Subject: Solar model car kit for primary schools

Hello,

We supply technology kits to primary schools and want a solar-powered model car that pupils of about ten build themselves. It should run in the sun, stop in the shade and hold no battery. Pupils must be able to see how the drive works, and to reverse the car by changing its connections. It needs no steering. We expect to sell about 3,000 kits a year, and it has to be a cheap product.

The finished car must fit a tray of 300 x 160 x 60 mm and weigh no more than 300 g. It runs on classroom floors and dry playgrounds, so it needs 8 mm of ground clearance. In full sun it should do at least 0.2 m/s on the level and climb a 3 % slope. Our lesson sheet has pupils measure 1.1 V with the motor disconnected, and a draw of up to 0.13 W. Kits spend summers outdoors and winters in damp cupboards.

Our school tools and drilling jigs are made for M4 screws on a 14 mm pitch. Please keep the frame's screws and the axles to that. Pupils have hand tools only, so no soldering and no liquid glue.

Children are rough. The car should survive:
- a hand leaning on the middle of its top with 100 N
- a thumb pushing a driven wheel inward with 45 N
- a fingertip pushing or lifting a solar panel with 20 N
- a shove that puts 0.05 N m into the driven axle

The solar panels must come off without taking the drive apart.

We leave materials, processes and suppliers to you.

Kind regards

**Design reasoning**

**What the sun has to push**

At the 300 g limit the car weighs 2.9 N. My own budget is 235 g. The pieces add up to about 277 g: chassis 199, driven axle set 40, free axle set 38. That is 2.7 N.

Drag is about 0.07 N: rolling 0.015 x 2.7 = 0.04 N, and plain bearings 0.2 x 1.9 N x 2/26 = 0.03 N. A 3 % slope adds 0.08 N, so the wheels must push with 0.15 N.

The lesson sheet's 1.1 V means two 0.55 V cells in series. A bought 32 mm solar motor gives 1,150 rpm unloaded and 0.8 mN m stalled at 1 V. Stalled it takes 0.12 A, so 1.1 x 0.12 = 0.13 W. The cells can give 0.65 A shorted, so weaker sun still feeds it.

**Wheel size and reduction**

The motor lies crosswise at axle height. Its radius is 16.1 mm, so 8 mm of clearance needs a wheel radius of at least 24.1 mm, and the tray allows 30. I take 52 mm wheels.

Two spur stages give 42/12 x 40/18 = 7.78:
- Push at the wheels: 0.8 mN m x 7.78 x 0.85 / 26 mm = 0.20 N.
- Unloaded speed: 1,150 / 7.78 = 148 rpm, or 0.40 m/s.
- On the level: 0.40 x (1 - 0.07/0.20) = 0.26 m/s.

| Choice | Alternative | Why it loses |
|---|---|---|
| Two spur stages | One stage, 94 on 12 teeth, module 0.5 | The gear's radius is 24 mm; even 60 mm wheels leave 6 mm of clearance |
| Spur gears | 20:1 worm | 57 rpm; with 60 mm wheels 0.18 m/s before any drag |
| Cells in series | Cells in parallel, 0.55 V | Push falls to 0.11 N and speed to about 0.08 m/s |
| ASA frame | Rails, deck and strips in aluminium | 73 cm³ x 1.63 g/cm³ adds 119 g: about 395 g |
| Free axle in long outer rails | Short rails, free axle in the deck | The chassis would hinge on the deck's two side screws |

**Three rails, two bays**

Three strips, 16 x 4 mm, stand on edge at 20 mm centres. Two M4 x 50 screws and four 16 mm spacers hold them. The motor fills one bay and the gears the other, in plain view. The outer rails are 238 mm long and carry both axles, 182 mm apart, which is 13 pitches. The middle rail is 112 mm long.

The driven axle runs in 4.1 mm holes, because they set the depth of the output mesh. The free axle has 4.2 mm. The 4 mm axles turn directly in the plastic.

**Keeping small gears in mesh**

With module 0.5 teeth, a sideways shift must not part the gears. Both gears on the output side have sleeves that fill the 16 mm bay with 0.6 mm of float. While the rails stay straight, the 3 mm wide teeth stay engaged over their full width, bar the 0.1 mm that the rotor can shift, and the neighbouring faces stay at least 1.1 mm apart.

The double gear turns on a 3 mm dowel, pressed into the middle rail and slipped through the far one, so the dowel also aligns the two.

Nylon swells in a damp cupboard. The roots are therefore 1.35 modules deep, which leaves 13.5 - 10.85 - 2.475 = 0.175 mm between tip and root. Swelling of 0.7 % takes 0.08 mm of that, and the corners of the round root take some more. Lasting damp can swell PA6 further: at 0.1 / (2 tan 20° x 10.5) = 1.3 % the pinion's mesh has lost its 0.1 mm of backlash.

**A deck that lifts off**

The deck is a 1.5 mm sheet with its sides turned down. It rests on the outer rails. Two M4 screws hold its sides to standoffs that are already fast on the rails, and open slots drop over the free axle. The sides are formed 2° open to pass the standoffs, and the screws draw them square. Collars and nylon washers outside them keep the free axle in place sideways.

Each panel is a bought, potted module. One terminal screw bolts it through a brass post to the deck, and a foam pad stops it from turning or lifting. The modules' inner edges lie on a flat strip. An arched strip above guards them without touching, and a steel sleeve carries a hand's weight past them.

**Wiring**

A brass link joins the inner terminals. Two leads, crimped to ring terminals at the factory, go from the motor to the outer ones. Swapping them reverses the car.

**Pieces and processes at 3,000 kits**

| Piece | Material | Process | What it asks of the shape |
|---|---|---|---|
| Rails, lower strip | ASA | Strip sawn and drilled; pin holes reamed | One width, 4 mm thick for the rails and 3 mm for the strip; holes on the centre line, except the motor's two screws |
| Upper strip | ASA | Strip bent warm | Wide radii |
| Deck | ASA | Laser cut, bent hot | One thickness, straight folds |
| Spacers; collars | ASA; silicone | Tube sawn | Plain ends |
| Wheels | HDPE | Injection moulded | Draft, thin web |
| Pinion, axle gear | Acetal | Injection moulded; axle gear reamed and tapped | Draft on hubs |
| Double gear | PA6 | Injection moulded | Both rings in one piece |
| Axles | Steel C45, zinc plated | Rod cut, threaded, flats milled | All flats on one side |
| Series link | Brass C260 | Cut from sheet, tumbled | Flat |

Moulds are worth paying for only where the shape needs them: four tools. A moulded deck or chassis would add large tools for 3,000 shots a year. Motor, modules, dowel, standoffs and fasteners are bought.

**Order of building**

1. The dowel comes pressed in. Screw the motor to the middle rail, press on the pinion, and add washer and double gear.
2. Add the near rail with its screws and spacers, the geared axle, more spacers, and the far rail. Slide in the free axle.
3. Build the deck with strips and modules, drop it on and fit two screws.
4. Fit washers, collars and wheels, then the leads.

To remove the panels, take off the leads and the two deck screws, then lift off the deck that carries them. A new gear still means taking off the far rail, and a new motor both outer rails.

**Rough hands, worked through**

*Leaning, 100 N at x = 96 mm from the driven axle.*
- Each outer rail: 50 x 96 x 86 / 182 = 2,270 N mm over 171 mm³, or 13 MPa.
- The free axle carries 26 N at each wheel, 40.2 mm outside the rail: 1,060 N mm, about 185 MPa at its notch. C45 yields above 340.
- The deck sees roughly 24 MPa if the strip spreads the load over 60 mm.

*Thumb, 45 N.* The axle gear's sleeve pushes one rail sideways between its cross screws: 45 x 42 x 56 / 98 = 1,080 N mm. A rail 3 mm thick has 17.9 mm³ there and would see 60 MPa if its ends hinge; ASA yields near 45. At 4 mm it has 31 mm³ and sees 35 MPa, or about 20 if the ends are clamped stiff. The collars share the push only as far as they grip the axle.

The rail gives 4.5 mm with hinged ends and 1.1 mm with clamped ones, then springs back. The dowel reaches 6 mm past the far rail's inner face, so it stays in its hole. The output teeth would part at about 3.5 mm.

*Shove, 0.05 N m.* 5 N on the output teeth gives 5 / (3 x 0.5 x 0.31) = 11 MPa. At the pinion the shove is 50 / 7.78 = 6.4 mN m. The motor's shaft grips 3.4 mm of the bore, and only on four ribs that make up a fifth of its round. With friction of 0.15, they must keep a pressure of 10 MPa: 0.15 x 10 x 2π x 1² x 3.4 / 5 = 6.4 mN m. If the acetal relaxes to 5 MPa, they hold 3.2 mN m and the pinion slips.

**Check against the brief**

| Target | Verdict |
|---|---|
| 300 x 160 x 60 mm | Met: 257 x 140 x 52 |
| 300 g | Met: about 277 g, though 18 % over my own 235 g budget |
| 8 mm clearance | Met: 9.9 under the motor |
| 0.2 m/s; 3 % slope | To be tested: 0.26 m/s and a stall near 5 % estimated |
| 1.1 V, 0.13 W | 1.1 V met: 2 x 0.55. Draw to be measured: 0.132 W stalled leaves no margin, and the motor's rating lists no current; if it takes more, it needs a winding of higher resistance |
| M4, 14 mm pitch | Met for frame screws and axles; the gear pin sits off the pitch at 14.5, and the centre strips' holes lie 2 mm off the rails' grid |
| Sun and damp | To be tested: ASA suits the sun and the gears have room for 0.7 % of swelling, but not for 1.3 %, so the double gear needs more backlash or acetal; the wheels may fade |
| Hand tools | Met for M4 screws, leads and the self-adhesive pads; 0.9 and 1.5 mm hex keys, a size 1 cross-head screwdriver and a 5.5 mm spanner for the smaller screws and nuts must be added to the kit; pressing the pinion on by hand is to be tested |
| No battery, stops in the shade | Met: the cells feed the motor directly |
| Drive in view | Met: the gear bay is open |
| Reversing | Not shown: swapping two ring terminals does it, but the black lead, about 70 mm as laid, has no slack for the 71 mm straight to the other module and must be longer |
| Lean, 100 N | To be tested: rails and axles hold, but the deck's stress rests on an assumed spread of the load |
| Thumb, 45 N | Strength met only in cool rails, on the cautious sum: 35 MPa at 4 mm, against a yield near 45; to be worked out for rails hot from the sun. To be tested: that the output teeth slip back into mesh if a rail gives more than 3.5 mm; a small ring 7 mm wide, not 5.5, would hold them to 5 mm |
| Fingertip, 20 N | To be tested: 20 / 1,140 mm² = 0.02 MPa mean in the pad, perhaps 0.06 at its edge |
| Shove, 0.05 N m | Teeth hold: 11 MPa, where damp PA6 yields near 40. The pinion slips once its grip relaxes below 10 MPa, so shaft and bore need a flat; the pinion's press fit and the set screw are to be tested |
| Panels off, drive intact | Met |
| Cheap | Not costed: quotes for the four tools, motor and modules are needed first |

design.py (build123d, millimetres) builds the pieces and their assembly, and ends with product, the parts list, where each made piece names the folder of its shop programs. Its other words: bodies: what moves as one, the first standing still; joins: how the copies of a body hold; joints: a tree, each at 0 in the pose drawn; flexible: thin and springy; couples: gears, screws, belts and cables; rolls: how it runs on the floor; cables: drawn only; order: each copy with the way it comes from, and how far; show: about six seconds of the product at work; along: threaded on before the wire is fixed; bends: pressed aside as the other moves; yearly: how many are made in a year; spec: the ratings, loads, sizes and flows of such a product; drives: what moves each axis. Part 1 of 2:

FILE: design.py
"""Solar model car kit: two cells in series drive one axle through a 7.8 : 1 spur train."""

from math import acos, asin, cos, degrees, pi, radians, sin, sqrt, tan

from build123d import *


# ---- Grid and stock. x = 0 is the driven axle.
GRID = 14
STRIP_L, STRIP_W, STRIP_T = 10 * GRID, 16, 3  # centre strips
RAIL_T = 4  # rails have the strips' width; at 3 mm a thumb on a driven wheel could bend them past yield
PERFORATION = 3
FIT_HOLE, FREE_HOLE, M3_HOLE = 4.2, 4.5, 3.4  # for the screws and the free axle
NUT_H = {4: 3.2, 3: 2.4}
LOCK_NUT_H = {4: 5, 3: 4}
FLANGE_NUT_H, FLANGE_D, FLANGE_T = 4.5, 10, 0.7
WASHER_T = {4: 0.8, 3: 0.5}
DRAFT, LEAD_IN = 1, 0.3  # on moulded pieces, and at the mouths of bores

# ---- Wheels and axles
WHEEL_D, WHEEL_W, WHEEL_WEB = 52, 7.5, 2.8
RIM_R, LIP_R, LIP_EDGE = 18, 23, 1.5  # from RIM_R the face sweeps up to the tyre's lip
RIB_R = (10, 14)  # a round groove runs on each side of the rib
HUB_R, HUB_H, BOSS_R, BOSS_H = 6.5, 4, 8, 0.8
WHEELBASE = 13 * GRID
AXLE_Z = WHEEL_D / 2
AXLE_D, AXLE_L, AXLE_CHAMFER = 4, 140, 0.4
AXLE_THREAD = 20  # M4 at each end
AXLE_FLAT, AXLE_FLAT_L = 1.5, 12  # from the axis, and from each end; it drives the wheel, and its end is the wheel's stop
SET_FLAT, SET_FLAT_L = 1.7, 3  # a notch for the gear's set screw; there are two, so the axle goes in either way
HUB_PLAY, WHEEL_PARTING = 0.15, 2.3
HUB_BORE = AXLE_D + HUB_PLAY
WHEEL_Y = AXLE_L / 2 - AXLE_FLAT_L + BOSS_H - LEAD_IN - HUB_PLAY / 2  # plain inner face, with the bore's lead-in on the stop
COLLAR_D, COLLAR_L = 7, 5
COLLAR_BORE, END_FLOAT = 3.2, 1  # soft hose, stretched over the axle; a nylon washer keeps it off rail or deck

# ---- Drive frame
SPACER_D, SPACER_L = 10, 16
SPACER_BORE = 4.4
RAIL_PITCH = SPACER_L + RAIL_T
RAIL_OUT = RAIL_PITCH + RAIL_T / 2
CROSS_X = (-3 * GRID, 4 * GRID)
SPARE_X, MOTOR_X, SIDE_X = -GRID, 2 * GRID, 6 * GRID
RAIL_X0 = CROSS_X[0] - GRID / 2
OUTER_RAIL_L, MIDDLE_RAIL_L = 17 * GRID, 8 * GRID  # the outer rails run on under the deck and carry the free axle
AXLE_HOLE = 4.1  # the driven axle's bearings, which set the depth of the output mesh
PIN_D, PIN_L = 3, 26  # ISO 2338 dowel: carries the double gear, and sets the far rail to the middle one
PIN_PRESS, PIN_SLIP = 2.97, 3.03  # reamed, in the middle and the far rail
STANDOFF_AF, STANDOFF_L, STANDOFF_THREAD = 7, 16, 10  # they are fast on the outer rails before the deck goes on
STUD_D, STUD_L = 4, 8

# ---- Deck
DECK_L, DECK_H, DECK_BEND_R, DECK_CORNER_R = 10 * GRID, 22, 1.5, 1.5
DECK_T, DECK_SLOT = 1.5, 5  # slots in its sides drop over the free axle, so the deck lifts off after two screws
DECK_FLARE = 2  # degrees by which the sides are formed open, to lead in over the standoffs; the screws draw them square
DECK_W = 2 * (RAIL_OUT + STANDOFF_L + DECK_T)
DECK_X0 = CROSS_X[1] - GRID / 2
DECK_TOP = AXLE_Z + STRIP_W / 2 + DECK_T
NOTCH_L, NOTCH_W, NOTCH_R = GRID, 2 * RAIL_PITCH - RAIL_T, 3

# ---- Motor: a bought 32 mm solar motor with a short can. Its z is the shaft, 0 the mounting face, -y the lead outlet.
MOTOR_D, MOTOR_L = 32.2, 15.5
MOTOR_BOSS_D, FRONT_BOSS_L, REAR_BOSS_L = 6.2, 1.5, 3.5
REAR_BOSS_HOLE = 6.5
FRONT_BOSS_HOLE = 6.3
SHAFT_D, SHAFT_L = 2, 8.4
MOTOR_SCREW_D, MOTOR_SCREW_L, MOTOR_SCREW_R, MOTOR_THREAD_L = 2.5, 6, 8.5, 2
MOTOR_SCREW_HOLE, MOTOR_SCREW_SINK, MOTOR_SCREW_ANGLE = 2.7, 5.6, 25  # turned clear of the gear pin
CAN_T, COVER_T, CAP_RIM = 0.8, 0.6, 1.4  # the brush holder's rim lies between can and cover
BUSH_D, BUSH_L = 4.6, 2
MAGNET_BORE, MAGNET_L = 24, 7.4
CORE_D, CORE_L, CORE_Z, POLE_W, POLES = 23.2, 4.4, -6.4, 3, 3
COMMUTATOR_D, COMMUTATOR_L, BRUSH_Z = 3.6, 3, -11.9
BRUSH_T, BRUSH_W = 0.2, 1.6
BRUSH_PRELOAD = 0.2  # the commutator bends each wiper aside by this much
ROTOR_PLAY = 0.1  # each way: the thrust sleeve meets the front bush, the shaft's tail the floor of the rear boss
OUTLET_W, OUTLET_L, TAG_H = 5.4, 5, 0.8

# ---- Gears, module 0.5
MODULE, PRESSURE_ANGLE, BACKLASH, ROOT_R = 0.5, 20, 0.1, 0.2
DEDENDUM = 1.35  # in modules: the tips stay clear of the round roots when the nylon gear has swollen
PINION_TEETH, LARGE_TEETH, SMALL_TEETH, AXLE_TEETH = 12, 42, 18, 40
PIN_X = MODULE * (SMALL_TEETH + AXLE_TEETH) / 2
PINION_SHIFT, PINION_W, PINION_BORE, PINION_Y = 0.3, 4.5, 1.9, 2.5
FLUTES, FLUTE_R, FLUTE_DEPTH = 4, 0.7, 0.1  # they leave four crush ribs, a fifth of the bore, so the hub stretches 1 %
GEAR_W, SMALL_W, SLEEVE_D, DOUBLE_BORE = 3, 5.5, 6.2, 3.2
# Both gears have sleeves that fill the bay between the middle and the far rail: while the rails stay straight, no side push takes them out of mesh, or face to face.
GEAR_FLOAT = 0.6
DOUBLE_L = SPACER_L - WASHER_T[3] - GEAR_FLOAT
DOUBLE_Y = RAIL_T / 2 + WASHER_T[3] + GEAR_FLOAT / 2
GEAR_Y, GEAR_L = 7.5, SPACER_L - GEAR_FLOAT
NOSE_L = GEAR_Y - RAIL_T / 2 - GEAR_FLOAT / 2  # the axle gear's sleeve toward the middle rail
GEAR_BORE, CORE_PIN_D, CORE_PIN_L = 4.03, 3.7, 13.5  # reamed; moulded blind, and fed through the closed end
GEAR_HUB_D, GEAR_HUB_L, HUB_FILLET = 12.2, 4.5, 0.7
SET_SCREW_D, SET_SCREW_L, SET_SCREW_Z = 2, 4, GEAR_W + 2.3
SET_FLAT_Y = GEAR_Y + SET_SCREW_Z
RATIO = LARGE_TEETH / PINION_TEETH * AXLE_TEETH / SMALL_TEETH

# ---- Solar modules: bought, potted school cells with two M3 terminals. Their x = 0 is the line of the terminals, z = 0 the board's underside.
MODULE_X, MODULE_Y = 96, 27
BOARD_X0, BOARD_L, BOARD_W, BOARD_T, BOARD_R = -4.5, 87, 42, 1.5, 1
TERMINAL_Y, TERMINAL_HOLE = 13.5, 3.2
WIRE_HOLE, WIRE_HOLES = 1.5, ((0, 9), (80.7, 16))  # (x, distance apart): a pair of spare holes in each ledge
CELL_X, CELL_L, CELL_W, CELL_T = 42, 68, 33, 0.3
FINGERS, FINGER_PITCH, FINGER_W, FINGER_H = 9, 3.6, 1.2, 0.2
RIBBON_W, RIBBON_T, BEAD_W, BEAD_L, BEAD_H = 2, 0.15, 4, 3, 1.2
FOIL_T, CONTACT_EYE, TRACK_W, FRONT_Y = 0.035, 7, 2, -19.5  # the board's etched copper, drawn flush
FRAME_X0, FRAME_X1, FRAME_T, WINDOW_L, WINDOW_W = 4.5, 79, 2, 69, 38
RESIN_T = 1.6
LUG_D, LUG_T, LUG_L, LUG_NECK_W, LUG_BARREL_L, LUG_BARREL_D, LEAD_D = 6, 0.5, 15, 2, 7, 2.6, 1.2
LUG_BARREL_Z = LUG_BARREL_D / 2 - 0.1
# Each module lies level, its inner edge on the lower strip. Its inner terminal screw bolts it through a post to the deck,
# a wide washer on the strip squares it, and a pad of mounting tape backs the cell and keeps the module from turning or lifting.
STRIP_TOP = DECK_TOP + STRIP_T
LINK_Y = MODULE_Y - TERMINAL_Y
POST_AF, POST_THREAD = 5.5, 3
WIDE_WASHER_D, WIDE_WASHER_BORE, WIDE_WASHER_T = 12, 4.3, 1  # ISO 7093 M4
PAD_X, PAD_Y, PAD_L, PAD_W = 46, 25, 60, 19
LINK_W, LINK_T, LINK_RING, LINK_EYE = 6.5, 0.61, 11, 7.6  # the series link lies on the inner terminals and carries current only

# ---- Centre strips. Their x = 0 is the clamp screw.
STRIP_X0 = -2.5 * GRID
STRIP_HOLES = [STRIP_X0 + GRID / 2 + k * GRID for k in range(10)]
END_SCREW_X = STRIP_HOLES[-1]
STRIP_SCREW_X = 4 * GRID  # holds the lower strip to the deck
# The upper strip guards the modules' inner edges, then sweeps down to the lower strip. It is formed to shape and presses on neither module.
ARCH_R, FOOT_R = 60, 17  # on its underside
ARCH_H = 6
STRIP_SLEEVE_D, STRIP_SLEEVE_BORE = 7, 4.3  # takes the clamp screw's force
ARCH_CLEAR = 0.3  # over the frames' far edges
ARCH_ANGLE = acos(1 - ARCH_H / (ARCH_R + FOOT_R))
ARCH_X0 = FRAME_X1 - sqrt(ARCH_R**2 - (ARCH_R - ARCH_H + BOARD_T + FRAME_T + ARCH_CLEAR) ** 2)
ARCH_X1 = ARCH_X0 + (ARCH_R + FOOT_R) * sin(ARCH_ANGLE)

BASE = (Align.CENTER, Align.CENTER, Align.MIN)
HANG = (Align.CENTER, Align.CENTER, Align.MAX)


# ======== Drive frame ========

SPARE_HOLES = [(SPARE_X, PERFORATION)]
CROSS_SEATS = [(x, FIT_HOLE) for x in CROSS_X]
OUTER_SEATS = CROSS_SEATS + [(0, AXLE_HOLE), (SIDE_X, FIT_HOLE), (WHEELBASE, FIT_HOLE)]
NEAR_SEATS = OUTER_SEATS + [(MOTOR_X, REAR_BOSS_HOLE)]
MIDDLE_SEATS = CROSS_SEATS + [(0, FREE_HOLE), (PIN_X, PIN_PRESS), (MOTOR_X, FRONT_BOSS_HOLE)]
FAR_SEATS = OUTER_SEATS + [(PIN_X, PIN_SLIP)]
MOTOR_SCREWS = [(s * MOTOR_SCREW_R * cos(radians(MOTOR_SCREW_ANGLE)), s * MOTOR_SCREW_R * sin(radians(MOTOR_SCREW_ANGLE))) for s in (-1, 1)]


def drilled_strip(x0, length, holes, seats=(), thickness=STRIP_T):
    """A length of strip from x0, flat on z = 0, with holes (x, diameter) on its centre line. Seats are holes with a lead-in on top."""
    with BuildPart() as strip:
        with BuildSketch():
            with Locations((x0 + length / 2, 0)):
                Rectangle(length, STRIP_W)
        extrude(amount=thickness)
        for x, d in holes:
            with Locations((x, 0, thickness)):
                Hole(d / 2)
        for x, d in seats:
            with Locations((x, 0, thickness)):
                CounterSinkHole(d / 2, d / 2 + LEAD_IN, counter_sink_angle=90)
    return strip.part


def make_near_rail():
    return drilled_strip(RAIL_X0, OUTER_RAIL_L, SPARE_HOLES, NEAR_SEATS, RAIL_T)


def make_middle_rail():
    with BuildPart() as rail:
        add(drilled_strip(RAIL_X0, MIDDLE_RAIL_L, SPARE_HOLES, MIDDLE_SEATS, RAIL_T))
        with Locations(*[(MOTOR_X + x, y, RAIL_T) for x, y in MOTOR_SCREWS]):
            CounterSinkHole(MOTOR_SCREW_HOLE / 2, MOTOR_SCREW_SINK / 2, counter_sink_angle=90)
    return rail.part


def make_far_rail():
    return drilled_strip(RAIL_X0, OUTER_RAIL_L, SPARE_HOLES, FAR_SEATS, RAIL_T)


def tube(outside, bore, length):
    with BuildPart() as piece:
        with BuildSketch():
            Circle(outside / 2)
            Circle(bore / 2, mode=Mode.SUBTRACT)
        extrude(amount=length)
    return piece.part


def make_spacer():
    return tube(SPACER_D, SPACER_BORE, SPACER_L)


# ======== Deck and centre strips ========

DECK_HOLE_Z = AXLE_Z - DECK_TOP
DECK_HOLE_X, DECK_SLOT_X = SIDE_X - DECK_X0, WHEELBASE - DECK_X0
DECK_STRIP_HOLES = [(MODULE_X + x - DECK_X0, 0) for x in (0, STRIP_SCREW_X)]
DECK_MODULE_HOLES = [(MODULE_X - DECK_X0, y) for y in (-LINK_Y, LINK_Y)]
UPPER_HOLES = [(x, FREE_HOLE if x in (0, END_SCREW_X) else PERFORATION) for x in STRIP_HOLES]
LOWER_HOLES = [(x, FREE_HOLE if x == STRIP_SCREW_X else d) for x, d in UPPER_HOLES]


def make_deck():
    """A sheet with its sides turned down. Its origin is the top of the notched end."""
    with BuildPart() as deck:
        with BuildSketch(Plane.YZ) as section:
            Rectangle(DECK_W, DECK_H, align=(Align.CENTER, Align.MAX))
            fillet(section.vertices().group_by(Axis.Y)[-1], DECK_BEND_R + DECK_T)
            with Locations((0, -DECK_T - DECK_H)):
                RectangleRounded(DECK_W - 2 * DECK_T, 2 * DECK_H, DECK_BEND_R, mode=Mode.SUBTRACT)
        extrude(amount=DECK_L)
        with BuildSketch(Plane.XZ):
            with Locations((DECK_HOLE_X, DECK_HOLE_Z)):
                Circle(FREE_HOLE / 2)
            with Locations((DECK_SLOT_X, DECK_HOLE_Z - DECK_H / 2)):
                SlotCenterToCenter(DECK_H, DECK_SLOT, rotation=90)
        extrude(amount=DECK_W, both=True, mode=Mode.SUBTRACT)
        fillet(deck.edges().filter_by(Axis.Y).group_by(Axis.Z)[0], DECK_CORNER_R)
        with BuildSketch():
            RectangleRounded(2 * NOTCH_L, NOTCH_W, NOTCH_R)
        extrude(amount=-DECK_T, mode=Mode.SUBTRACT)
        with Locations(*DECK_STRIP_HOLES):
            Hole(FREE_HOLE / 2)
        with Locations(*DECK_MODULE_HOLES):
            Hole(M3_HOLE / 2)
    return deck.part


def make_lower_strip():
    return drilled_strip(STRIP_X0, STRIP_L, LOWER_HOLES)


def arch_at(x):
    """Height and downward slope of the upper strip's underside."""
    if x <= ARCH_X0:
        return ARCH_H, 0
    if x <= ARCH_X0 + ARCH_R * sin(ARCH_ANGLE):
        slope = asin((x - ARCH_X0) / ARCH_R)
        return ARCH_H - ARCH_R * (1 - cos(slope)), slope
    slope = asin(max(ARCH_X1 - x, 0) / FOOT_R)
    return FOOT_R * (1 - cos(slope)), slope


def make_upper_strip():
    """z = 0 is the underside of its low end."""
    x1 = STRIP_X0 + STRIP_L
    with BuildPart() as strip:
        with BuildSketch(Plane.XZ):
            with BuildLine():
                for t in (0, STRIP_T):
                    level = Line((STRIP_X0, ARCH_H + t), (ARCH_X0, ARCH_H + t))
                    crown = JernArc(level @ 1, level % 1, ARCH_R + t, -degrees(ARCH_ANGLE))
                    foot = JernArc(crown @ 1, crown % 1, FOOT_R - t, degrees(ARCH_ANGLE))
                    Line(foot @ 1, (x1, t))
                Line((STRIP_X0, ARCH_H), (STRIP_X0, ARCH_H + STRIP_T))
                Line((x1, 0), (x1, STRIP_T))
            make_face()
        extrude(amount=STRIP_W / 2, both=True)
        for x, d in UPPER_HOLES:
            z, slope = arch_at(x)
            with Locations(Location((x, 0, z), (0, degrees(slope), 0))):
                Hole(d / 2)
    return strip.part


# ======== Wheels and axles ========


def make_wheel():
    """z = 0 is the plain inner face. The tread is widest at the mould's parting."""
    r = WHEEL_D / 2
    tread_end = (r - (WHEEL_W - WHEEL_PARTING) * tan(radians(DRAFT)), WHEEL_W)
    with BuildPart() as wheel:
        with BuildSketch(Plane.XZ) as section:
            with BuildLine():
                Polyline((r - WHEEL_PARTING, 0), (BOSS_R + 2 * BOSS_H, 0), (BOSS_R, -BOSS_H), (0, -BOSS_H), (0, HUB_H), (HUB_R, HUB_H))
                ThreePointArc((HUB_R, HUB_H), ((HUB_R + RIB_R[0]) / 2, WHEEL_WEB), (RIB_R[0], HUB_H))
                Line((RIB_R[0], HUB_H), (RIB_R[1], HUB_H))
                ThreePointArc((RIB_R[1], HUB_H), ((RIB_R[1] + RIM_R) / 2, WHEEL_WEB), (RIM_R, HUB_H))
                TangentArc((RIM_R, HUB_H), (LIP_R, WHEEL_W), tangent=(1, 0))
                Polyline((LIP_R, WHEEL_W), tread_end, (r, WHEEL_PARTING))
                RadiusArc((r, WHEEL_PARTING), (r - WHEEL_PARTING, 0), WHEEL_PARTING)
            make_face()
            fillet(section.vertices().group_by(Axis.Y)[-1], LIP_EDGE)
        revolve(axis=Axis.Z)
        with BuildSketch():
            Circle(HUB_BORE / 2)
            with Locations((0, AXLE_FLAT + HUB_PLAY / 2)):
                Rectangle(AXLE_D, AXLE_D, align=(Align.CENTER, Align.MIN), mode=Mode.SUBTRACT)
        extrude(amount=WHEEL_W, both=True, mode=Mode.SUBTRACT)
        with Locations((0, 0, -BOSS_H)):
            Cone(HUB_BORE / 2 + LEAD_IN, AXLE_FLAT, HUB_BORE / 2 + LEAD_IN - AXLE_FLAT, align=BASE, mode=Mode.SUBTRACT)
    return wheel.part


def make_axle():
    """Along x, with the flats on top."""
    with BuildPart() as axle:
        Cylinder(AXLE_D / 2, AXLE_L, rotation=(0, 90, 0))
        chamfer(axle.edges().filter_by(GeomType.CIRCLE), AXLE_CHAMFER)
        for height, length, apart in ((AXLE_FLAT, AXLE_FLAT_L, AXLE_L - AXLE_FLAT_L), (SET_FLAT, SET_FLAT_L, 2 * SET_FLAT_Y)):
            with BuildSketch(Plane.XY.offset(height)):
                with GridLocations(apart, 0, 2, 1):
                    Rectangle(length, AXLE_D)
            extrude(amount=AXLE_D, mode=Mode.SUBTRACT)
    return axle.part


def make_collar():
    return tube(COLLAR_D, COLLAR_BORE, COLLAR_L)


# ======== Gears ========


def spur(teeth, shift=0.0, backlash=0.0, gap_on_x=False):
    """The face of an involute spur gear with round roots, and a tooth or a gap on +x."""
    alpha, pitch = radians(PRESSURE_ANGLE), MODULE * teeth / 2
    base, tip, root = pitch * cos(alpha), pitch + MODULE * (1 + shift), pitch - MODULE * (DEDENDUM - shift)
    space = MODULE * (pi / 2 - 2 * shift * tan(alpha)) + backlash
    start, end = max(base, root + ROOT_R), tip + MODULE / 10

    def flank(r, side):
        roll = acos(base / r)
        angle = space / (2 * pitch) - tan(alpha) + alpha + tan(roll) - roll
        return (r * cos(angle), side * r * sin(angle))

    with BuildSketch() as gap:
        with BuildLine():
            for side in (-1, 1):
                Spline(*[flank(start + (end - start) * share, side) for share in (0, 0.15, 0.4, 0.7, 1)])
            for r, apex in ((start, root), (end, end)):
                ThreePointArc(flank(r, -1), (apex, 0), flank(r, 1))
        make_face()
    with BuildSketch() as gear:
        Circle(tip)
        with PolarLocations(0, teeth, start_angle=0 if gap_on_x else 180 / teeth):
            add(gap.sketch, mode=Mode.SUBTRACT)
    return gear.sketch


def round_edges(builder, d):
    return [edge for edge in builder.edges().filter_by(GeomType.CIRCLE) if abs(2 * edge.radius - d) < 0.01]


def drafted(d, height):
    """Radii and height of a cone that stands on the diameter d."""
    return d / 2, d / 2 - height * tan(radians(DRAFT)), height


def make_pinion():
    teeth = spur(PINION_TEETH, PINION_SHIFT, gap_on_x=True)
    with BuildPart() as pinion:
        extrude(teeth, PINION_W, dir=(0, 0, 1))
        with BuildSketch():
            Circle(PINION_BORE / 2)
            with PolarLocations(PINION_BORE / 2 + FLUTE_DEPTH - FLUTE_R, FLUTES, start_angle=45):
                Circle(FLUTE_R)
        extrude(amount=PINION_W, mode=Mode.SUBTRACT)
        Cone(PINION_BORE / 2 + LEAD_IN, PINION_BORE / 2 - LEAD_IN, 2 * LEAD_IN, align=BASE, mode=Mode.SUBTRACT)
    return pinion.part


def make_double_gear():
    large = spur(LARGE_TEETH, -PINION_SHIFT, BACKLASH)
    small = spur(SMALL_TEETH, gap_on_x=True)
    with BuildPart() as gear:
        extrude(large, GEAR_W, dir=(0, 0, 1))
        extrude(small, GEAR_W + SMALL_W, dir=(0, 0, 1))
        sleeve = DOUBLE_L - GEAR_W - SMALL_W
        with Locations((0, 0, GEAR_W + SMALL_W)):
            Cone(*drafted(SLEEVE_D, sleeve), align=BASE)
            fillet(round_edges(gear, SLEEVE_D), HUB_FILLET)
            Cone(DOUBLE_BORE / 2, DOUBLE_BORE / 2 + sleeve * tan(radians(DRAFT)), sleeve, align=BASE, mode=Mode.SUBTRACT)
        with Locations(Plane.YX):
            CounterSinkHole(DOUBLE_BORE / 2, DOUBLE_BORE / 2 + LEAD_IN, counter_sink_angle=90)
    return gear.part


def axle_gear_blank():
    """As moulded, before the bore is reamed and the hub tapped. z = 0 is the teeth's face toward the middle rail."""
    teeth = spur(AXLE_TEETH, backlash=BACKLASH)
    with BuildPart() as gear:
        extrude(teeth, GEAR_W, dir=(0, 0, 1))
        with Locations((0, 0, GEAR_W)):
            Cone(*drafted(GEAR_HUB_D, GEAR_HUB_L), align=BASE)
        with Locations((0, 0, GEAR_W + GEAR_HUB_L)):
            Cone(*drafted(SLEEVE_D, GEAR_L - NOSE_L - GEAR_W - GEAR_HUB_L), align=BASE)
        with Locations(Plane.YX):
            Cone(*drafted(SLEEVE_D, NOSE_L), align=BASE)
        fillet(round_edges(gear, GEAR_HUB_D) + round_edges(gear, SLEEVE_D), HUB_FILLET)
        with Locations((0, 0, -NOSE_L)):
            Cone(*drafted(CORE_PIN_D, CORE_PIN_L), align=BASE, mode=Mode.SUBTRACT)
            Cone(GEAR_BORE / 2 + LEAD_IN, GEAR_BORE / 2 - LEAD_IN, 2 * LEAD_IN, align=BASE, mode=Mode.SUBTRACT)
    return gear.part


def make_axle_gear():
    blank = axle_gear_blank()
    with BuildPart() as gear:
        add(blank)
        with Locations((0, 0, GEAR_L - NOSE_L)):
            CounterSinkHole(GEAR_BORE / 2, GEAR_BORE / 2 + LEAD_IN, counter_sink_angle=90)
        with BuildSketch(Plane.XZ):
            with Locations((0, SET_SCREW_Z)):
                Circle(SET_SCREW_D / 2)
        extrude(amount=-GEAR_HUB_D, mode=Mode.SUBTRACT)
    return gear.part


# ======== Solar modules, each bought as one unit ========


def make_cell_board():
    copper = [make_back_contact(), make_front_contact()]
    with BuildPart() as board:
        with BuildSketch():
            with Locations((BOARD_X0 + BOARD_L / 2, 0)):
                RectangleRounded(BOARD_L, BOARD_W, BOARD_R)
        extrude(amount=BOARD_T)
        with Locations((0, 0, BOARD_T)):
            add(copper, mode=Mode.SUBTRACT)
        with GridLocations(0, 2 * TERMINAL_Y, 1, 2):
            Hole(TERMINAL_HOLE / 2)
        with Locations(*[(x, s * apart / 2) for x, apart in WIRE_HOLES for s in (-1, 1)]):
            Hole(WIRE_HOLE / 2)
    return board.part


def make_cell_frame():
    """z = 0 lies on the board. The ribbon's ends fill a notch in each long side."""
    with BuildPart() as frame:
        with BuildSketch():
            with Locations(((FRAME_X0 + FRAME_X1) / 2, 0)):
                RectangleRounded(FRAME_X1 - FRAME_X0, BOARD_W, BOARD_R)
            with Locations((CELL_X, 0)):
                RectangleRounded(WINDOW_L, WINDOW_W, BOARD_R, mode=Mode.SUBTRACT)
        extrude(amount=FRAME_T)
        with Locations((CELL_X, 0)):
            Box(BEAD_W, BOARD_W, BEAD_H, align=BASE, mode=Mode.SUBTRACT)
    return frame.part


def make_solar_cell():
    """Silicon wafer with its collector fingers, which the bus ribbon crosses in the middle."""
    with BuildPart() as cell:
        with BuildSketch(Plane.YZ):
            with Locations((0, CELL_T)):
                with GridLocations(FINGER_PITCH, 0, FINGERS, 1):
                    Polygon((-FINGER_W / 2, 0), (FINGER_W / 2, 0), (0, FINGER_H), align=None)
        extrude(amount=CELL_L / 2 - 0.5, both=True)
        Box(RIBBON_W, CELL_W, CELL_T + FINGER_H, align=BASE, mode=Mode.SUBTRACT)
        Box(CELL_L, CELL_W, CELL_T, align=BASE)
    return cell.part


def make_bus_ribbon():
    """Lies across the cell, whose back is z = 0, and ends in a solder bead at each edge of the board. One stands on the front contact."""
    apart = BOARD_W - BEAD_L
    with BuildPart() as ribbon:
        with GridLocations(0, apart, 1, 2):
            Box(BEAD_W, BEAD_L, BEAD_H, align=BASE)
        fillet(ribbon.edges().filter_by(Axis.X).group_by(Axis.Z)[-1], 0.5)
        with Locations((0, 0, CELL_T)):
            Box(RIBBON_W, apart, RIBBON_T, align=BASE)
    return ribbon.part


def make_back_contact():
    """Plus: from its terminal to a land on which the cell's whole back is bedded in elastic conductive adhesive. z = 0 is the board's top."""
    with BuildPart() as contact:
        with BuildSketch():
            with Locations((CELL_X, 0)):
                Rectangle(CELL_L, CELL_W)
            with Locations((0, TERMINAL_Y)):
                Rectangle(CELL_X, TRACK_W, align=(Align.MIN, Align.CENTER))
                Circle(CONTACT_EYE / 2)
                Circle(TERMINAL_HOLE / 2, mode=Mode.SUBTRACT)
        extrude(amount=-FOIL_T)
    return contact.part


def make_front_contact():
    """Minus: from its terminal along the board's edge to the bus ribbon. z = 0 is the board's top."""
    with BuildPart() as contact:
        with BuildSketch():
            with Locations((0, FRONT_Y)):
                Rectangle(CELL_X + BEAD_W / 2, TRACK_W, align=(Align.MIN, Align.CENTER))
            with Locations((0, FRONT_Y - TRACK_W / 2)):
                Rectangle(TRACK_W, -TERMINAL_Y - FRONT_Y, align=(Align.CENTER, Align.MIN))
            with Locations((0, -TERMINAL_Y)):
                Circle(CONTACT_EYE / 2)
                Circle(TERMINAL_HOLE / 2, mode=Mode.SUBTRACT)
        extrude(amount=-FOIL_T)
    return contact.part


def make_cell_resin():
    """Fills the frame; z = 0 lies on the board."""
    covered = [make_solar_cell(), make_bus_ribbon()]
    with BuildPart() as resin:
        with BuildSketch():
            RectangleRounded(WINDOW_L, WINDOW_W, BOARD_R)
        extrude(amount=RESIN_T)
        add(covered, mode=Mode.SUBTRACT)
    return resin.part


# ======== Wiring ========


def make_series_link():
    """Its ring passes round the strip sleeve."""
    with BuildPart() as link:
        with BuildSketch() as outline:
            SlotCenterToCenter(2 * LINK_Y, LINK_W, rotation=90)
            Circle(LINK_RING / 2)
            fillet(outline.vertices().filter_by_position(Axis.Y, -LINK_RING / 2, LINK_RING / 2).filter_by_position(Axis.X, -LINK_EYE / 2, LINK_EYE / 2), 2)
            Circle(LINK_EYE / 2, mode=Mode.SUBTRACT)
            with GridLocations(0, 2 * LINK_Y, 1, 2):
                Circle(M3_HOLE / 2, mode=Mode.SUBTRACT)
        extrude(amount=LINK_T)
    return link.part


def make_ring_terminal():
    with BuildPart() as lug:
        with BuildSketch():
            Circle(LUG_D / 2)
            Rectangle(LUG_L - LUG_BARREL_L + 1, LUG_NECK_W, align=(Align.MAX, Align.CENTER))
            Circle(TERMINAL_HOLE / 2, mode=Mode.SUBTRACT)
        extrude(amount=LUG_T)
        with BuildSketch(Plane.YZ.offset(-LUG_L)):
            with Locations((0, LUG_BARREL_Z)):
                Circle(LUG_BARREL_D / 2)
                Circle(LEAD_D / 2 + 0.1, mode=Mode.SUBTRACT)
        extrude(amount=LUG_BARREL_L)
    return lug.part


# ======== Motor, bought as one unit ========

CAN_BORE = MOTOR_D - 2 * CAN_T
FRONT_BUSH_Z = FRONT_BOSS_L - BUSH_L
HOLDER_Z = COVER_T - MOTOR_L
CAN_L = -HOLDER_Z - CAP_RIM
REAR_BUSH_Z = HOLDER_Z - BUSH_L
SHAFT_TAIL_Z = HOLDER_Z - REAR_BOSS_L + ROTOR_PLAY
BRUSH_X = (COMMUTATOR_D + BRUSH_T) / 2 - BRUSH_PRELOAD
TAG_R = MOTOR_D / 2 + TAG_H


def make_motor_can():
    with BuildPart() as can:
        Cylinder(MOTOR_D / 2, CAN_L, align=HANG)
        fillet(can.edges().sort_by(Axis.Z)[-1], 1)
        with Locations((0, 0, -CAN_T)):
            Cylinder(CAN_BORE / 2, MOTOR_L, align=HANG, mode=Mode.SUBTRACT)
        Cylinder(MOTOR_BOSS_D / 2, FRONT_BOSS_L, align=BASE)
        chamfer(can.edges().sort_by(Axis.Z)[-1], LEAD_IN)
        Hole(BUSH_D / 2)
        with Locations(*MOTOR_SCREWS):
            Cylinder(2, MOTOR_THREAD_L, align=HANG)
            Hole(MOTOR_SCREW_D / 2)
        with Locations((0, -MOTOR_D / 2, -MOTOR_L)):
            Box(OUTLET_W, 4, OUTLET_L, align=BASE, mode=Mode.SUBTRACT)
    return can.part


def make_motor_magnet():
    return tube(CAN_BORE, MAGNET_BORE, MAGNET_L)


def make_motor_bush():
    return tube(BUSH_D, SHAFT_D + 0.04, BUSH_L)


def make_motor_brush():
    """Wiper and solder tag in one strip."""
    with BuildPart() as brush:
        with Locations((0, -TAG_R)):
            Box(BRUSH_T, TAG_R + 3, BRUSH_W, align=(Align.CENTER, Align.MIN, Align.CENTER))
    return brush.part


def make_motor_brush_holder():
    """z = 0 lies on the cover. Its lug fills the can's notch, and the brushes' tags pass through it."""
    height = OUTLET_L - MOTOR_L - HOLDER_Z
    with BuildPart() as holder:
        Cylinder(CAN_BORE / 2, height, align=BASE)
        Cylinder(MOTOR_D / 2, CAP_RIM, align=BASE)
        with Locations((0, 0, 0.8)):
            Cylinder(CAN_BORE / 2 - 1.2, height, align=BASE, mode=Mode.SUBTRACT)
        with Locations((0, -MOTOR_D / 2)):
            Box(OUTLET_W, 5, height, align=(Align.CENTER, Align.MIN, Align.MIN))
        Hole(BUSH_D / 2)
        with Locations(*[(x, 0, BRUSH_Z - HOLDER_Z) for x in (-BRUSH_X, BRUSH_X)]):
            Box(BRUSH_T, MOTOR_D, BRUSH_W, align=(Align.CENTER, Align.MAX, Align.CENTER), mode=Mode.SUBTRACT)
    return holder.part


def make_motor_cover():
    """z = 0 is its outer face."""
    with BuildPart() as cover:
        Cylinder(MOTOR_D / 2, COVER_T, align=BASE)
        Cylinder(MOTOR_BOSS_D / 2, REAR_BOSS_L, align=HANG)
        fillet(cover.edges().sort_by(Axis.Z)[0], 0.8)
        with Locations((0, 0, COVER_T)):
            Cylinder(BUSH_D / 2, REAR_BOSS_L, align=HANG, mode=Mode.SUBTRACT)
        with PolarLocations(10, 2, start_angle=65):
            Hole(0.9)
    return cover.part


def make_motor_rotor():
    """Three-pole laminated core on its shaft."""
    with BuildPart() as rotor:
        with BuildSketch(Plane.XY.offset(CORE_Z)):
            Circle(CORE_D / 2)
            Circle(CORE_D / 2 - 1.4, mode=Mode.SUBTRACT)
            with PolarLocations(CORE_D / 2, POLES, start_angle=180 / POLES):
                Rectangle(5, 2.5, mode=Mode.SUBTRACT)
            with PolarLocations(0, POLES):
                Rectangle(CORE_D / 2 - 1, POLE_W, align=(Align.MIN, Align.CENTER))
            Circle(3)
        extrude(amount=CORE_L / 2, both=True)
        with Locations((0, 0, SHAFT_L)):
            Cylinder(SHAFT_D / 2, SHAFT_L - SHAFT_TAIL_Z, align=HANG)
        chamfer(rotor.edges().sort_by(Axis.Z)[-1], 0.2)
        with Locations((0, 0, FRONT_BUSH_Z - ROTOR_PLAY)):
            Cylinder(1.8, FRONT_BUSH_Z - ROTOR_PLAY - CORE_Z, align=HANG)  # thrust sleeve
    return rotor.part


def make_motor_winding():
    with BuildPart() as winding:
        with BuildSketch(Plane.YZ.offset(4)):
            RectangleRounded(POLE_W + 5, CORE_L + 2.6, 1.5)
            Rectangle(POLE_W, CORE_L, mode=Mode.SUBTRACT)
        extrude(amount=5)
    return winding.part


def make_motor_commutator():
    """Three segments on an insulating hub, drawn as one piece"""
    with BuildPart() as commutator:
        Cylinder(COMMUTATOR_D / 2, COMMUTATOR_L)
        with Locations((0, 0, COMMUTATOR_L / 2)):
            Cylinder(3.8, 0.5, align=HANG)  # varistor ring
        Hole(SHAFT_D / 2)
        with PolarLocations(COMMUTATOR_D / 2, POLES):
            Box(0.6, 0.25, COMMUTATOR_L, mode=Mode.SUBTRACT)
    return commutator.part


# ======== Standard parts ========


def pan_screw(d, length):
    """ISO 7045, cross recess."""
    head_d, head_h, side = {4: (8, 3.1, 1.35), 3: (5.6, 2.4, 1.05)}[d]
    with BuildPart() as screw:
        with BuildSketch(Plane.XZ):
            with BuildLine():
                Polyline((head_d / 2, side), (head_d / 2, 0), (d / 2, 0), (d / 2, 0.12 * d - length), (0.38 * d, -length), (0, -length), (0, head_h), (0.2 * head_d, head_h))
                TangentArc((0.2 * head_d, head_h), (head_d / 2, side), tangent=(1, 0))
            make_face()
        revolve(axis=Axis.Z)
        for plane in (Plane.XZ, Plane.YZ):
            with BuildSketch(plane):
                Polygon((-0.55 * d, head_h), (-0.15 * d, 0.3 * head_h), (0.15 * d, 0.3 * head_h), (0.55 * d, head_h), align=None)
            extrude(amount=0.11 * d, both=True, mode=Mode.SUBTRACT)
    return screw.part


def make_motor_screw():
    """ISO 10642."""
    with BuildPart() as screw:
        Cylinder(MOTOR_SCREW_D / 2, MOTOR_SCREW_L, align=HANG)
        Cone(MOTOR_SCREW_D / 2, MOTOR_SCREW_SINK / 2, (MOTOR_SCREW_SINK - MOTOR_SCREW_D) / 2, align=HANG)
        with BuildSketch():
            RegularPolygon(0.75, 6, major_radius=False)
        extrude(amount=-1.1, mode=Mode.SUBTRACT)
    return screw.part


def make_set_screw():
    """ISO 4026."""
    with BuildPart() as screw:
        Cylinder(SET_SCREW_D / 2, SET_SCREW_L, align=HANG)
        chamfer(screw.edges().sort_by(Axis.Z)[0], 0.25)
        with BuildSketch():
            RegularPolygon(0.45, 6, major_radius=False)
        extrude(amount=-1.2, mode=Mode.SUBTRACT)
    return screw.part


def hex_body(flats, height):
    """Hexagon bar with both ends chamfered down to the flats."""
    with BuildPart() as body:
        Cylinder(flats * 0.58, height, align=BASE)
        chamfer(body.edges().filter_by(GeomType.CIRCLE), flats * 0.08)
        with BuildSketch():
            RegularPolygon(flats / 2, 6, major_radius=False, rotation=30)
        extrude(amount=height, mode=Mode.INTERSECT)
    return body.part


def hex_nut(d, locking=False):
    """ISO 4032, or ISO 10511 with its nylon collar."""
    flats = {4: 7, 3: 5.5}[d]
    body = hex_body(flats, NUT_H[d])
    with BuildPart() as nut:
        add(body)
        if locking:
            Cylinder(flats / 2 - 0.2, LOCK_NUT_H[d], align=BASE)
            fillet(nut.edges().sort_by(Axis.Z)[-1], 0.15 * d)
        Hole(d / 2)
    return nut.part


def make_flange_nut():
    """Its teeth bite into wheel or rail; they are left plain"""
    body = hex_nut(4)
    with BuildPart() as nut:
        Cylinder(FLANGE_D / 2, FLANGE_T, align=BASE)
        with Locations((0, 0, FLANGE_T)):
            Cone(FLANGE_D / 2, 3, 1, align=BASE)
        with Locations((0, 0, FLANGE_NUT_H - NUT_H[4])):
            add(body)
        Hole(AXLE_D / 2)
    return nut.part


def washer(d):
    """ISO 7089."""
    outside, bore = {4: (9, 4.3), 3: (7, 3.2)}[d]
    return tube(outside, bore, WASHER_T[d])


def make_wide_washer():
    return tube(WIDE_WASHER_D, WIDE_WASHER_BORE, WIDE_WASHER_T)


def make_strip_sleeve():
    return tube(STRIP_SLEEVE_D, STRIP_SLEEVE_BORE, ARCH_H)


def make_gear_pin():
    """ISO 2338."""
    with BuildPart() as pin:
        Cylinder(PIN_D / 2, PIN_L, align=BASE)
        chamfer(round_edges(pin, PIN_D), LEAD_IN)
    return pin.part


def make_standoff():
    """M4, male and female. z = 0 is the shoulder."""
    body = hex_body(STANDOFF_AF, STANDOFF_L)
    with BuildPart() as standoff:
        add(body)
        Cylinder(STUD_D / 2, STUD_L, align=HANG)
        chamfer(standoff.edges().sort_by(Axis.Z)[0], 0.4)
        with Locations((0, 0, STANDOFF_L)):
            Hole(STUD_D / 2, STANDOFF_THREAD)
    return standoff.part


def make_terminal_post():
    """Tapped M3 right through, and as high as the lower strip."""
    body = hex_body(POST_AF, STRIP_T)
    with BuildPart() as post:
        add(body)
        Hole(POST_THREAD / 2)
    return post.part


def make_module_pad():
    with BuildPart() as pad:
        Box(PAD_L, PAD_W, STRIP_T, align=BASE)
    return pad.part


# ======== Assembly ========


def across(x, y, way=1):
    """On the height of the axles, with the piece's z pointing to +y (way 1) or -y (way -1) and its y down."""
    return Pos(x, y, AXLE_Z) * Rot(0, 0, 0 if way > 0 else 180) * Rot(-90, 0, 0)

SIDES = (-1, 1)  # near, far
AXLES = (0, WHEELBASE)
MOTOR = across(MOTOR_X, -RAIL_T / 2)
AXLE_GEAR = across(0, GEAR_Y)
MODULES = Pos(MODULE_X, 0, STRIP_TOP)
UNDER = Rot(180, 0, 0)

if __name__ == "__main__":
    spacer, wheel, axle, collar = make_spacer(), make_wheel(), make_axle(), make_collar()
    board, frame, cell, ribbon, resin = make_cell_board(), make_cell_frame(), make_solar_cell(), make_bus_ribbon(), make_cell_resin()
    back_contact, front_contact = make_back_contact(), make_front_contact()
    bush, brush, winding, motor_screw, lug = make_motor_bush(), make_motor_brush(), make_motor_winding(), make_motor_screw(), make_ring_terminal()
    screw_50, screw_12, screw_8, terminal_12, terminal_6 = (pan_screw(*size) for size in ((4, 50), (4, 12), (4, 8), (3, 12), (3, 6)))
    nut_4, nut_3, lock_nut, module_nut, flange_nut = hex_nut(4), hex_nut(3), hex_nut(4, locking=True), hex_nut(3, locking=True), make_flange_nut()
    standoff, post, pad = make_standoff(), make_terminal_post(), make_module_pad()
    washer_4, washer_3 = washer(4), washer(3)

    cross_seats = [across(x, -RAIL_OUT, -1) for x in CROSS_X]
    side_seats = [across(SIDE_X, s * DECK_W / 2, s) for s in SIDES]
    clamp_seat = MODULES * Pos(0, 0, ARCH_H + STRIP_T)
    strip_seat, end_seat = MODULES * Pos(STRIP_SCREW_X, 0), MODULES * Pos(END_SCREW_X, 0, STRIP_T)
    tightened = Rot(0, 0, 40)
    on_washer = Pos(0, 0, WASHER_T[4]) * tightened
    modules = [MODULES * Pos(0, s * MODULE_Y) for s in SIDES]
    inner = [MODULES * Pos(0, s * LINK_Y) for s in SIDES]
    outer = [MODULES * Pos(0, s * (MODULE_Y + TERMINAL_Y)) for s in SIDES]
    under_deck = Pos(0, 0, -STRIP_T - DECK_T) * UNDER
    collars = [across(x, s * (y + END_FLOAT / 2), s) for x, y in zip(AXLES, (RAIL_OUT, DECK_W / 2)) for s in SIDES]
    wheels = [across(x, s * WHEEL_Y, s) for x in AXLES for s in SIDES]

    assembly = Compound(children=[
        across(0, -RAIL_OUT) * make_near_rail(),  # Near rail-1
        across(0, -RAIL_T / 2) * make_middle_rail(),  # Middle rail-1
        across(0, RAIL_OUT) * UNDER * make_far_rail(),  # Far rail-1
        *[across(x, s * RAIL_T / 2, s) * spacer for s in SIDES for x in CROSS_X],  # Spacer
        *[across(SIDE_X, s * RAIL_OUT, s) * standoff for s in SIDES],  # Standoff
        Pos(DECK_X0, 0, DECK_TOP) * make_deck(),  # Deck-1
        Pos(MODULE_X, 0, DECK_TOP) * make_lower_strip(),  # Lower strip-1
        MODULES * make_strip_sleeve(),  # Strip sleeve-1
        MODULES * make_upper_strip(),  # Upper strip-1
        *[seat * washer_4 for seat in (*side_seats, clamp_seat, end_seat)],  # Washer
        strip_seat * make_wide_washer(),  # Wide washer-1
        *[seat * tightened * screw_50 for seat in cross_seats],  # Cross screw
        *[seat * on_washer * screw_8 for seat in side_seats],  # Deck screw
        clamp_seat * on_washer * pan_screw(4, 20),  # Clamp screw-1
        strip_seat * Pos(0, 0, WIDE_WASHER_T) * screw_12,  # Strip screw-1
        end_seat * on_washer * screw_12,  # Strip screw-2
        *[across(x, RAIL_OUT) * nut_4 for x in CROSS_X],  # Nut
        *[MODULES * Pos(x, 0) * under_deck * nut_4 for x in (0, STRIP_SCREW_X)],  # Nut
        Pos(MODULE_X + END_SCREW_X, 0, DECK_TOP) * UNDER * nut_4,  # Nut-5
        MOTOR * make_motor_can(),  # Motor can-1
        MOTOR * Pos(0, 0, CORE_Z - MAGNET_L / 2) * make_motor_magnet(),  # Motor magnet-1
        MOTOR * Pos(0, 0, HOLDER_Z) * make_motor_brush_holder(),  # Motor brush holder-1
        MOTOR * Pos(0, 0, -MOTOR_L) * make_motor_cover(),  # Motor cover-1
        *[MOTOR * Pos(0, 0, z) * bush for z in (FRONT_BUSH_Z, REAR_BUSH_Z)],  # Motor bush
        *[MOTOR * Pos(s * BRUSH_X, 0, BRUSH_Z) * brush for s in SIDES],  # Motor brush
        *[MOTOR * Pos(0, 0, CORE_Z) * Rot(0, 0, 360 * k / POLES) * winding for k in range(POLES)],  # Motor winding
        MOTOR * Pos(0, 0, BRUSH_Z) * Rot(0, 0, 30) * make_motor_commutator(),  # Motor commutator-1
        MOTOR * make_motor_rotor(),  # Motor rotor-1
        *[MOTOR * Pos(x, y, RAIL_T) * motor_screw for x, y in MOTOR_SCREWS],  # Motor screw
        across(MOTOR_X, PINION_Y) * make_pinion(),  # Pinion-1
        across(PIN_X, -RAIL_T / 2) * make_gear_pin(),  # Gear pin-1
        across(PIN_X, RAIL_T / 2) * washer_3,  # Thrust washer-1
        across(PIN_X, DOUBLE_Y) * make_double_gear(),  # Double gear-1
        AXLE_GEAR * make_axle_gear(),  # Axle gear-1
        AXLE_GEAR * Pos(0, SET_FLAT + SET_SCREW_L, SET_SCREW_Z) * Rot(-90, 0, 0) * make_set_screw(),  # Set screw-1
        *[Pos(x, 0, AXLE_Z) * Rot(0, 0, 90) * UNDER * axle for x in AXLES],  # Axle
        *[place * washer_4 for place in collars],  # Axle washer
        *[place * Pos(0, 0, WASHER_T[4]) * collar for place in collars],  # Collar
        *[place * wheel for place in wheels],  # Wheel
        *[place * Pos(0, 0, -BOSS_H) * UNDER * flange_nut for place in wheels],  # Flange nut
        *[across(SIDE_X, s * (RAIL_OUT - RAIL_T), -s) * flange_nut for s in SIDES],  # Flange nut
        *[place * Pos(0, 0, HUB_H) * lock_nut for place in wheels],  # Lock nut
        *[Pos(MODULE_X + PAD_X, s * PAD_Y, DECK_TOP) * pad for s in SIDES],  # Module pad
        *[place * board for place in modules],  # Cell board
        *[place * Pos(0, 0, BOARD_T) * frame for place in modules],  # Cell frame
        *[place * Pos(0, 0, BOARD_T) * back_contact for place in modules],  # Back contact
        *[place * Pos(0, 0, BOARD_T) * front_contact for place in modules],  # Front contact
        *[place * Pos(CELL_X, 0, BOARD_T) * cell for place in modules],  # Solar cell
        *[place * Pos(CELL_X, 0, BOARD_T) * ribbon for place in modules],  # Bus ribbon
        *[place * Pos(CELL_X, 0, BOARD_T) * resin for place in modules],  # Cell resin
        MODULES * Pos(0, 0, BOARD_T) * make_series_link(),  # Series link-1
        *[place * Pos(0, 0, BOARD_T + LINK_T) * terminal_12 for place in inner],  # Link screw
        *[place * UNDER * post for place in inner],  # Terminal post
        *[place * under_deck * washer_3 for place in inner],  # Terminal washer
        *[place * under_deck * Pos(0, 0, WASHER_T[3]) * module_nut for place in inner],  # Module nut
        *[place * Pos(0, 0, BOARD_T) * lug for place in outer],  # Ring terminal
        *[place * Pos(0, 0, BOARD_T + LUG_T) * terminal_6 for place in outer],  # Terminal screw
        *[place * UNDER * nut_3 for place in outer],  # Terminal nut
    ])


def copies(name, *numbers):
    return [f"{name}-{n}" for n in numbers]


def put(names, way, travel=20):
    return {"put": names, "from": way, "travel": travel}


NEAR, FAR, UP, DOWN = [0, -1, 0], [0, 1, 0], [0, 0, 1], [0, 0, -1]
YELLOW, CREAM = "#eccb1e plastic", "#efe3c2 plastic"
SOLAR_MOTOR = "brushed DC solar motor 32.2 x 15.5, with varistor suppressor, 0.4 to 3 V, 1150 rpm and 0.8 mNm at 1 V"
SOLAR_MODULE = "potted solar cell module 87 x 42 with two M3 terminals, 0.55 V 650 mA"
MODULE_PARTS = ("Cell board", "Cell frame", "Back contact", "Front contact", "Solar cell", "Bus ribbon", "Cell resin")
STATOR = ["Motor can-1", "Motor magnet-1", "Motor brush holder-1", "Motor cover-1", *copies("Motor bush", 1, 2), *copies("Motor brush", 1, 2)]
ROTOR = ["Motor rotor-1", "Motor commutator-1", *copies("Motor winding", 1, 2, 3)]
WHEEL_SET = ("Axle washer", "Collar", "Flange nut", "Wheel", "Lock nut")
MOTOR_RPM, MOTOR_STALL, GEAR_EFFICIENCY = 1150, 0.0008, 0.85  # at 1 V; N m


def running_gear(n):
    """Axle n with all that is fast on it."""
    return [f"Axle-{n}"] + [f"{name}-{k}" for name in WHEEL_SET for k in (2 * n - 1, 2 * n)]


def module(n):
    return [f"{name}-{n}" for name in MODULE_PARTS]


def lead_steps(n, way):
    """The motor's leads go on last; each nut is held under the board's edge while its screw goes in."""
    return [put([f"Terminal nut-{n}"], way), put([f"Ring terminal-{n}"], UP), put([f"Terminal screw-{n}"], UP)]


def lead(side, finish, bow):
    """From a tag on top of the motor, through the points of its bow, into a ring terminal."""
    tag = [MOTOR_X - side * BRUSH_X, BRUSH_Z - RAIL_T / 2, AXLE_Z + TAG_R]
    barrel = [MODULE_X - LUG_L, side * (MODULE_Y + TERMINAL_Y), STRIP_TOP + BOARD_T + LUG_BARREL_Z]
    through = [(tag, bow[0]), *bow[1:], (barrel, [1, 0, 0])]
    return {"d": LEAD_D, "finish": finish, "through": [["chassis", point, way] for point, way in through]}


product = {
    "name": "Solar model car kit",
    "yearly": 3000,
    "pieces": {
        "Near rail": {"folder": "near_rail", "material": "ASA", "finish": YELLOW},
        "Middle rail": {"folder": "middle_rail", "material": "ASA", "finish": YELLOW},
        "Far rail": {"folder": "far_rail", "material": "ASA", "finish": YELLOW},
        "Spacer": {"folder": "spacer", "material": "ASA", "finish": "#1e1814 plastic"},
        "Deck": {"folder": "deck", "material": "ASA", "finish": YELLOW},
        "Lower strip": {"folder": "lower_strip", "material": "ASA", "finish": YELLOW},
        "Upper strip": {"folder": "upper_strip", "material": "ASA", "finish": YELLOW},
        "Wheel": {"folder": "wheel", "material": "HDPE", "finish": "#2b8fdc plastic"},
        "Axle": {"folder": "axle", "material": "steel C45", "finish": "zinc steel"},
        "Collar": {"folder": "collar", "material": "silicone", "finish": "#e8d8c4 plastic"},
        "Pinion": {"folder": "pinion", "material": "acetal (POM)", "finish": CREAM},
        "Double gear": {"folder": "double_gear", "material": "PA6", "finish": CREAM},
        "Axle gear": {"folder": "axle_gear", "material": "acetal (POM)", "finish": CREAM},
        "Series link": {"folder": "series_link", "material": "brass C260", "finish": "brass"},
        "Cell board": {"bought": SOLAR_MODULE, "material": "phenolic laminate", "finish": "#c08850 plastic", "grams": 7.3},
        "Cell frame": {"bought": SOLAR_MODULE, "material": "ASA", "finish": "#a87658 plastic", "grams": 1.1},
        "Back contact": {"bought": SOLAR_MODULE, "material": "copper", "finish": "copper", "grams": 0.7},
        "Front contact": {"bought": SOLAR_MODULE, "material": "copper", "finish": "copper", "grams": 0.04},
        "Solar cell": {"bought": SOLAR_MODULE, "material": "silicon", "finish": "#3c3860 plastic", "grams": 1.7},
        "Bus ribbon": {"bought": SOLAR_MODULE, "material": "copper", "finish": "tin", "grams": 0.3},
        "Cell resin": {"bought": SOLAR_MODULE, "material": "epoxy", "finish": "clear", "grams": 3.8},
        "Ring terminal": {"bought": "tinned ring terminal M3 for 0.25 mm2", "material": "copper", "finish": "tin", "grams": 0.4},
        "Motor can": {"bought": SOLAR_MOTOR, "material": "steel DC01", "finish": "zinc steel", "grams": 14,
                      "threads": [{"male": False, "d": MOTOR_SCREW_D, "pitch": 0.45, "from": [x, y, 0], "to": [x, y, -MOTOR_THREAD_L]} for x, y in MOTOR_SCREWS]},
        "Motor magnet": {"bought": SOLAR_MOTOR, "material": "ferrite", "finish": "dark grey plastic", "grams": 9},
        "Motor brush holder": {"bought": SOLAR_MOTOR, "material": "PA6", "finish": "black plastic", "grams": 1.2},
        "Motor cover": {"bought": SOLAR_MOTOR, "material": "steel DC01", "finish": "zinc steel", "grams": 3.2},
        "Motor bush": {"bought": SOLAR_MOTOR, "material": "sintered bronze", "finish": "bronze", "grams": 0.2},
        "Motor brush": {"bought": SOLAR_MOTOR, "material": "phosphor bronze", "finish": "bronze", "grams": 0.06, "flexible": True},
        "Motor rotor": {"bought": SOLAR_MOTOR, "material": "electrical steel M400-50A", "finish": "steel", "grams": 7},
        "Motor winding": {"bought": SOLAR_MOTOR, "material": "copper", "finish": "copper", "grams": 1.1},
        "Motor commutator": {"bought": SOLAR_MOTOR, "material": "copper", "finish": "copper", "grams": 0.15},
        "Strip sleeve": {"bought": "steel spacer sleeve 7 x 4.3 x 6", "material": "mild steel S235", "finish": "zinc steel", "grams": 1.1},
        "Standoff": {"bought": "aluminium hex standoff M4 x 16, male-female", "material": "aluminium 6061-T6", "finish": "aluminium", "grams": 1.7,
                     "threads": [{"male": True, "d": STUD_D, "pitch": 0.7, "from": [0, 0, 0], "to": [0, 0, -STUD_L]},
                                 {"male": False, "d": STUD_D, "pitch": 0.7, "from": [0, 0, STANDOFF_L], "to": [0, 0, STANDOFF_L - STANDOFF_THREAD]}]},
        "Terminal post": {"bought": "brass hex spacer M3 x 3, tapped through", "material": "brass C360", "finish": "brass", "grams": 0.5,
                          "threads": [{"male": False, "d": POST_THREAD, "pitch": 0.5, "from": [0, 0, 0], "to": [0, 0, STRIP_T]}]},
        "Module pad": {"bought": "double-sided self-adhesive foam mounting pad 60 x 19 x 3, outdoor grade", "material": "foam", "finish": "dark grey plastic", "grams": 0.4},
        "Gear pin": {"bought": "ISO2338 3x26"},
        "Cross screw": {"bought": "pan head machine screw M4 x 50, cross recess, 38 mm of thread", "material": "cold-heading steel C10C", "finish": "zinc steel", "grams": 5.9,
                        "threads": [{"male": True, "d": 4, "pitch": 0.7, "from": [0, 0, -12], "to": [0, 0, -50]}]},
        "Deck screw": {"bought": "ISO7045 M4x8"},
        "Clamp screw": {"bought": "ISO7045 M4x20"},
        "Strip screw": {"bought": "ISO7045 M4x12"},
        "Link screw": {"bought": "ISO7045 M3x12"},
        "Terminal screw": {"bought": "ISO7045 M3x6"},
        "Motor screw": {"bought": "ISO10642 M2.5x6"},
        "Set screw": {"bought": "ISO4026 M2x4"},
        "Nut": {"bought": "ISO4032 M4"},
        "Flange nut": {"bought": "serrated flange nut M4, flange 10 across", "material": "cold-heading steel C10C", "finish": "zinc steel", "grams": 1.3,
                       "threads": [{"male": False, "d": AXLE_D, "pitch": 0.7, "from": [0, 0, 0], "to": [0, 0, FLANGE_NUT_H]}]},
        "Lock nut": {"bought": "ISO10511 M4"},
        "Module nut": {"bought": "ISO10511 M3"},
        "Terminal nut": {"bought": "ISO4032 M3"},
        "Washer": {"bought": "ISO7089 M4"},
        "Wide washer": {"bought": "wide washer 12 x 4.3 x 1 (ISO 7093)", "material": "mild steel S235", "finish": "zinc steel", "grams": 0.8},
        "Axle washer": {"bought": "NYLON M4"},
        "Thrust washer": {"bought": "ISO7089 M3"},
        "Terminal washer": {"bought": "ISO7089 M3"},
    },
    "bodies": {
        "chassis": ["Middle rail-1"],
        "driven axle": running_gear(1) + ["Axle gear-1", "Set screw-1"],
        "free axle": running_gear(2),
        "double gear": ["Double gear-1"],
        "rotor": ROTOR + ["Pinion-1"],
    },
    "joins": [
        ["Pinion-1", "Motor rotor-1", "press"],
        ["Gear pin-1", "Middle rail-1", "press"],
        *[[f"Module pad-{n}", other, "glue"] for n in (1, 2) for other in ("Deck-1", f"Cell board-{n}")],  # adhesive on both faces
        *[[f"Collar-{k}", f"Axle-{(k + 1) // 2}", "press"] for k in (1, 2, 3, 4)],  # stretched on, and slid by hand to set the end float
    ],
    "joints": [
        {"name": name, "type": "hinge", "on": "chassis", "moves": name, "at": [x, 0, AXLE_Z], "axis": FAR}
        for name, x in (("driven axle", 0), ("free axle", WHEELBASE), ("double gear", PIN_X), ("rotor", MOTOR_X))
    ],
    "couples": [
        {"follows": "double gear", "drive": "driven axle", "ratio": -AXLE_TEETH / SMALL_TEETH, "between": ["Double gear-1", "Axle gear-1"]},
        {"follows": "rotor", "drive": "double gear", "ratio": -LARGE_TEETH / PINION_TEETH, "between": ["Pinion-1", "Double gear-1"]},
    ],
    "bends": [[brush, "Motor commutator-1"] for brush in copies("Motor brush", 1, 2)],
    # Rated at half the stall torque, where the motor gives most power. The speed is unloaded: on a level floor the car runs at about 0.26 m/s.
    "drives": [{"joint": "driven axle", "by": ["Motor can-1", "Motor rotor-1"], "rated": round(MOTOR_STALL / 2 * RATIO * GEAR_EFFICIENCY, 4),
                "peak": round(MOTOR_STALL * RATIO * GEAR_EFFICIENCY, 4), "speed": round(MOTOR_RPM * 6 / RATIO), "brake": False}],
    "rolls": {"along": [1, 0, 0], "driven_by": "driven axle",
              "wheels": [["driven axle", "Wheel-1"], ["driven axle", "Wheel-2"], ["free axle", "Wheel-3"], ["free axle", "Wheel-4"]]},
    # Supply: one rail, two cells in series, 1.1 V open and 0.65 A shorted in full sun. The motor hangs on it directly: shade stops the car.
    # Far cell's back > back contact > red lead > brush > windings > brush > black lead > front contact > bus ribbon > near cell's face;
    # near cell's back > back contact > series link > front contact > bus ribbon > far cell's face.
    # The leads are 0.25 mm2, come with the motor and are crimped into the ring terminals; the stalled motor takes 0.12 A.
    "cables": [
        lead(1, "#c8322a plastic", [[0.6, 0.4, 1], ([35, 3, 50], [0.4, 1, 0.1]), ([53, 24, 48], [1, 0.5, -0.2]), ([70, 31.5, 44], [1, 0.7, -0.25])]),
        lead(-1, "black plastic", [[1, 0.1, 0.5], ([48, -11.5, 46], [1, 0, 0]), ([62, -11.5, 46], [1, 0, 0]), ([68, -19, 45], [0.1, -1, -0.1]), ([72, -33, 43], [0.5, -1, -0.15])]),
    ],
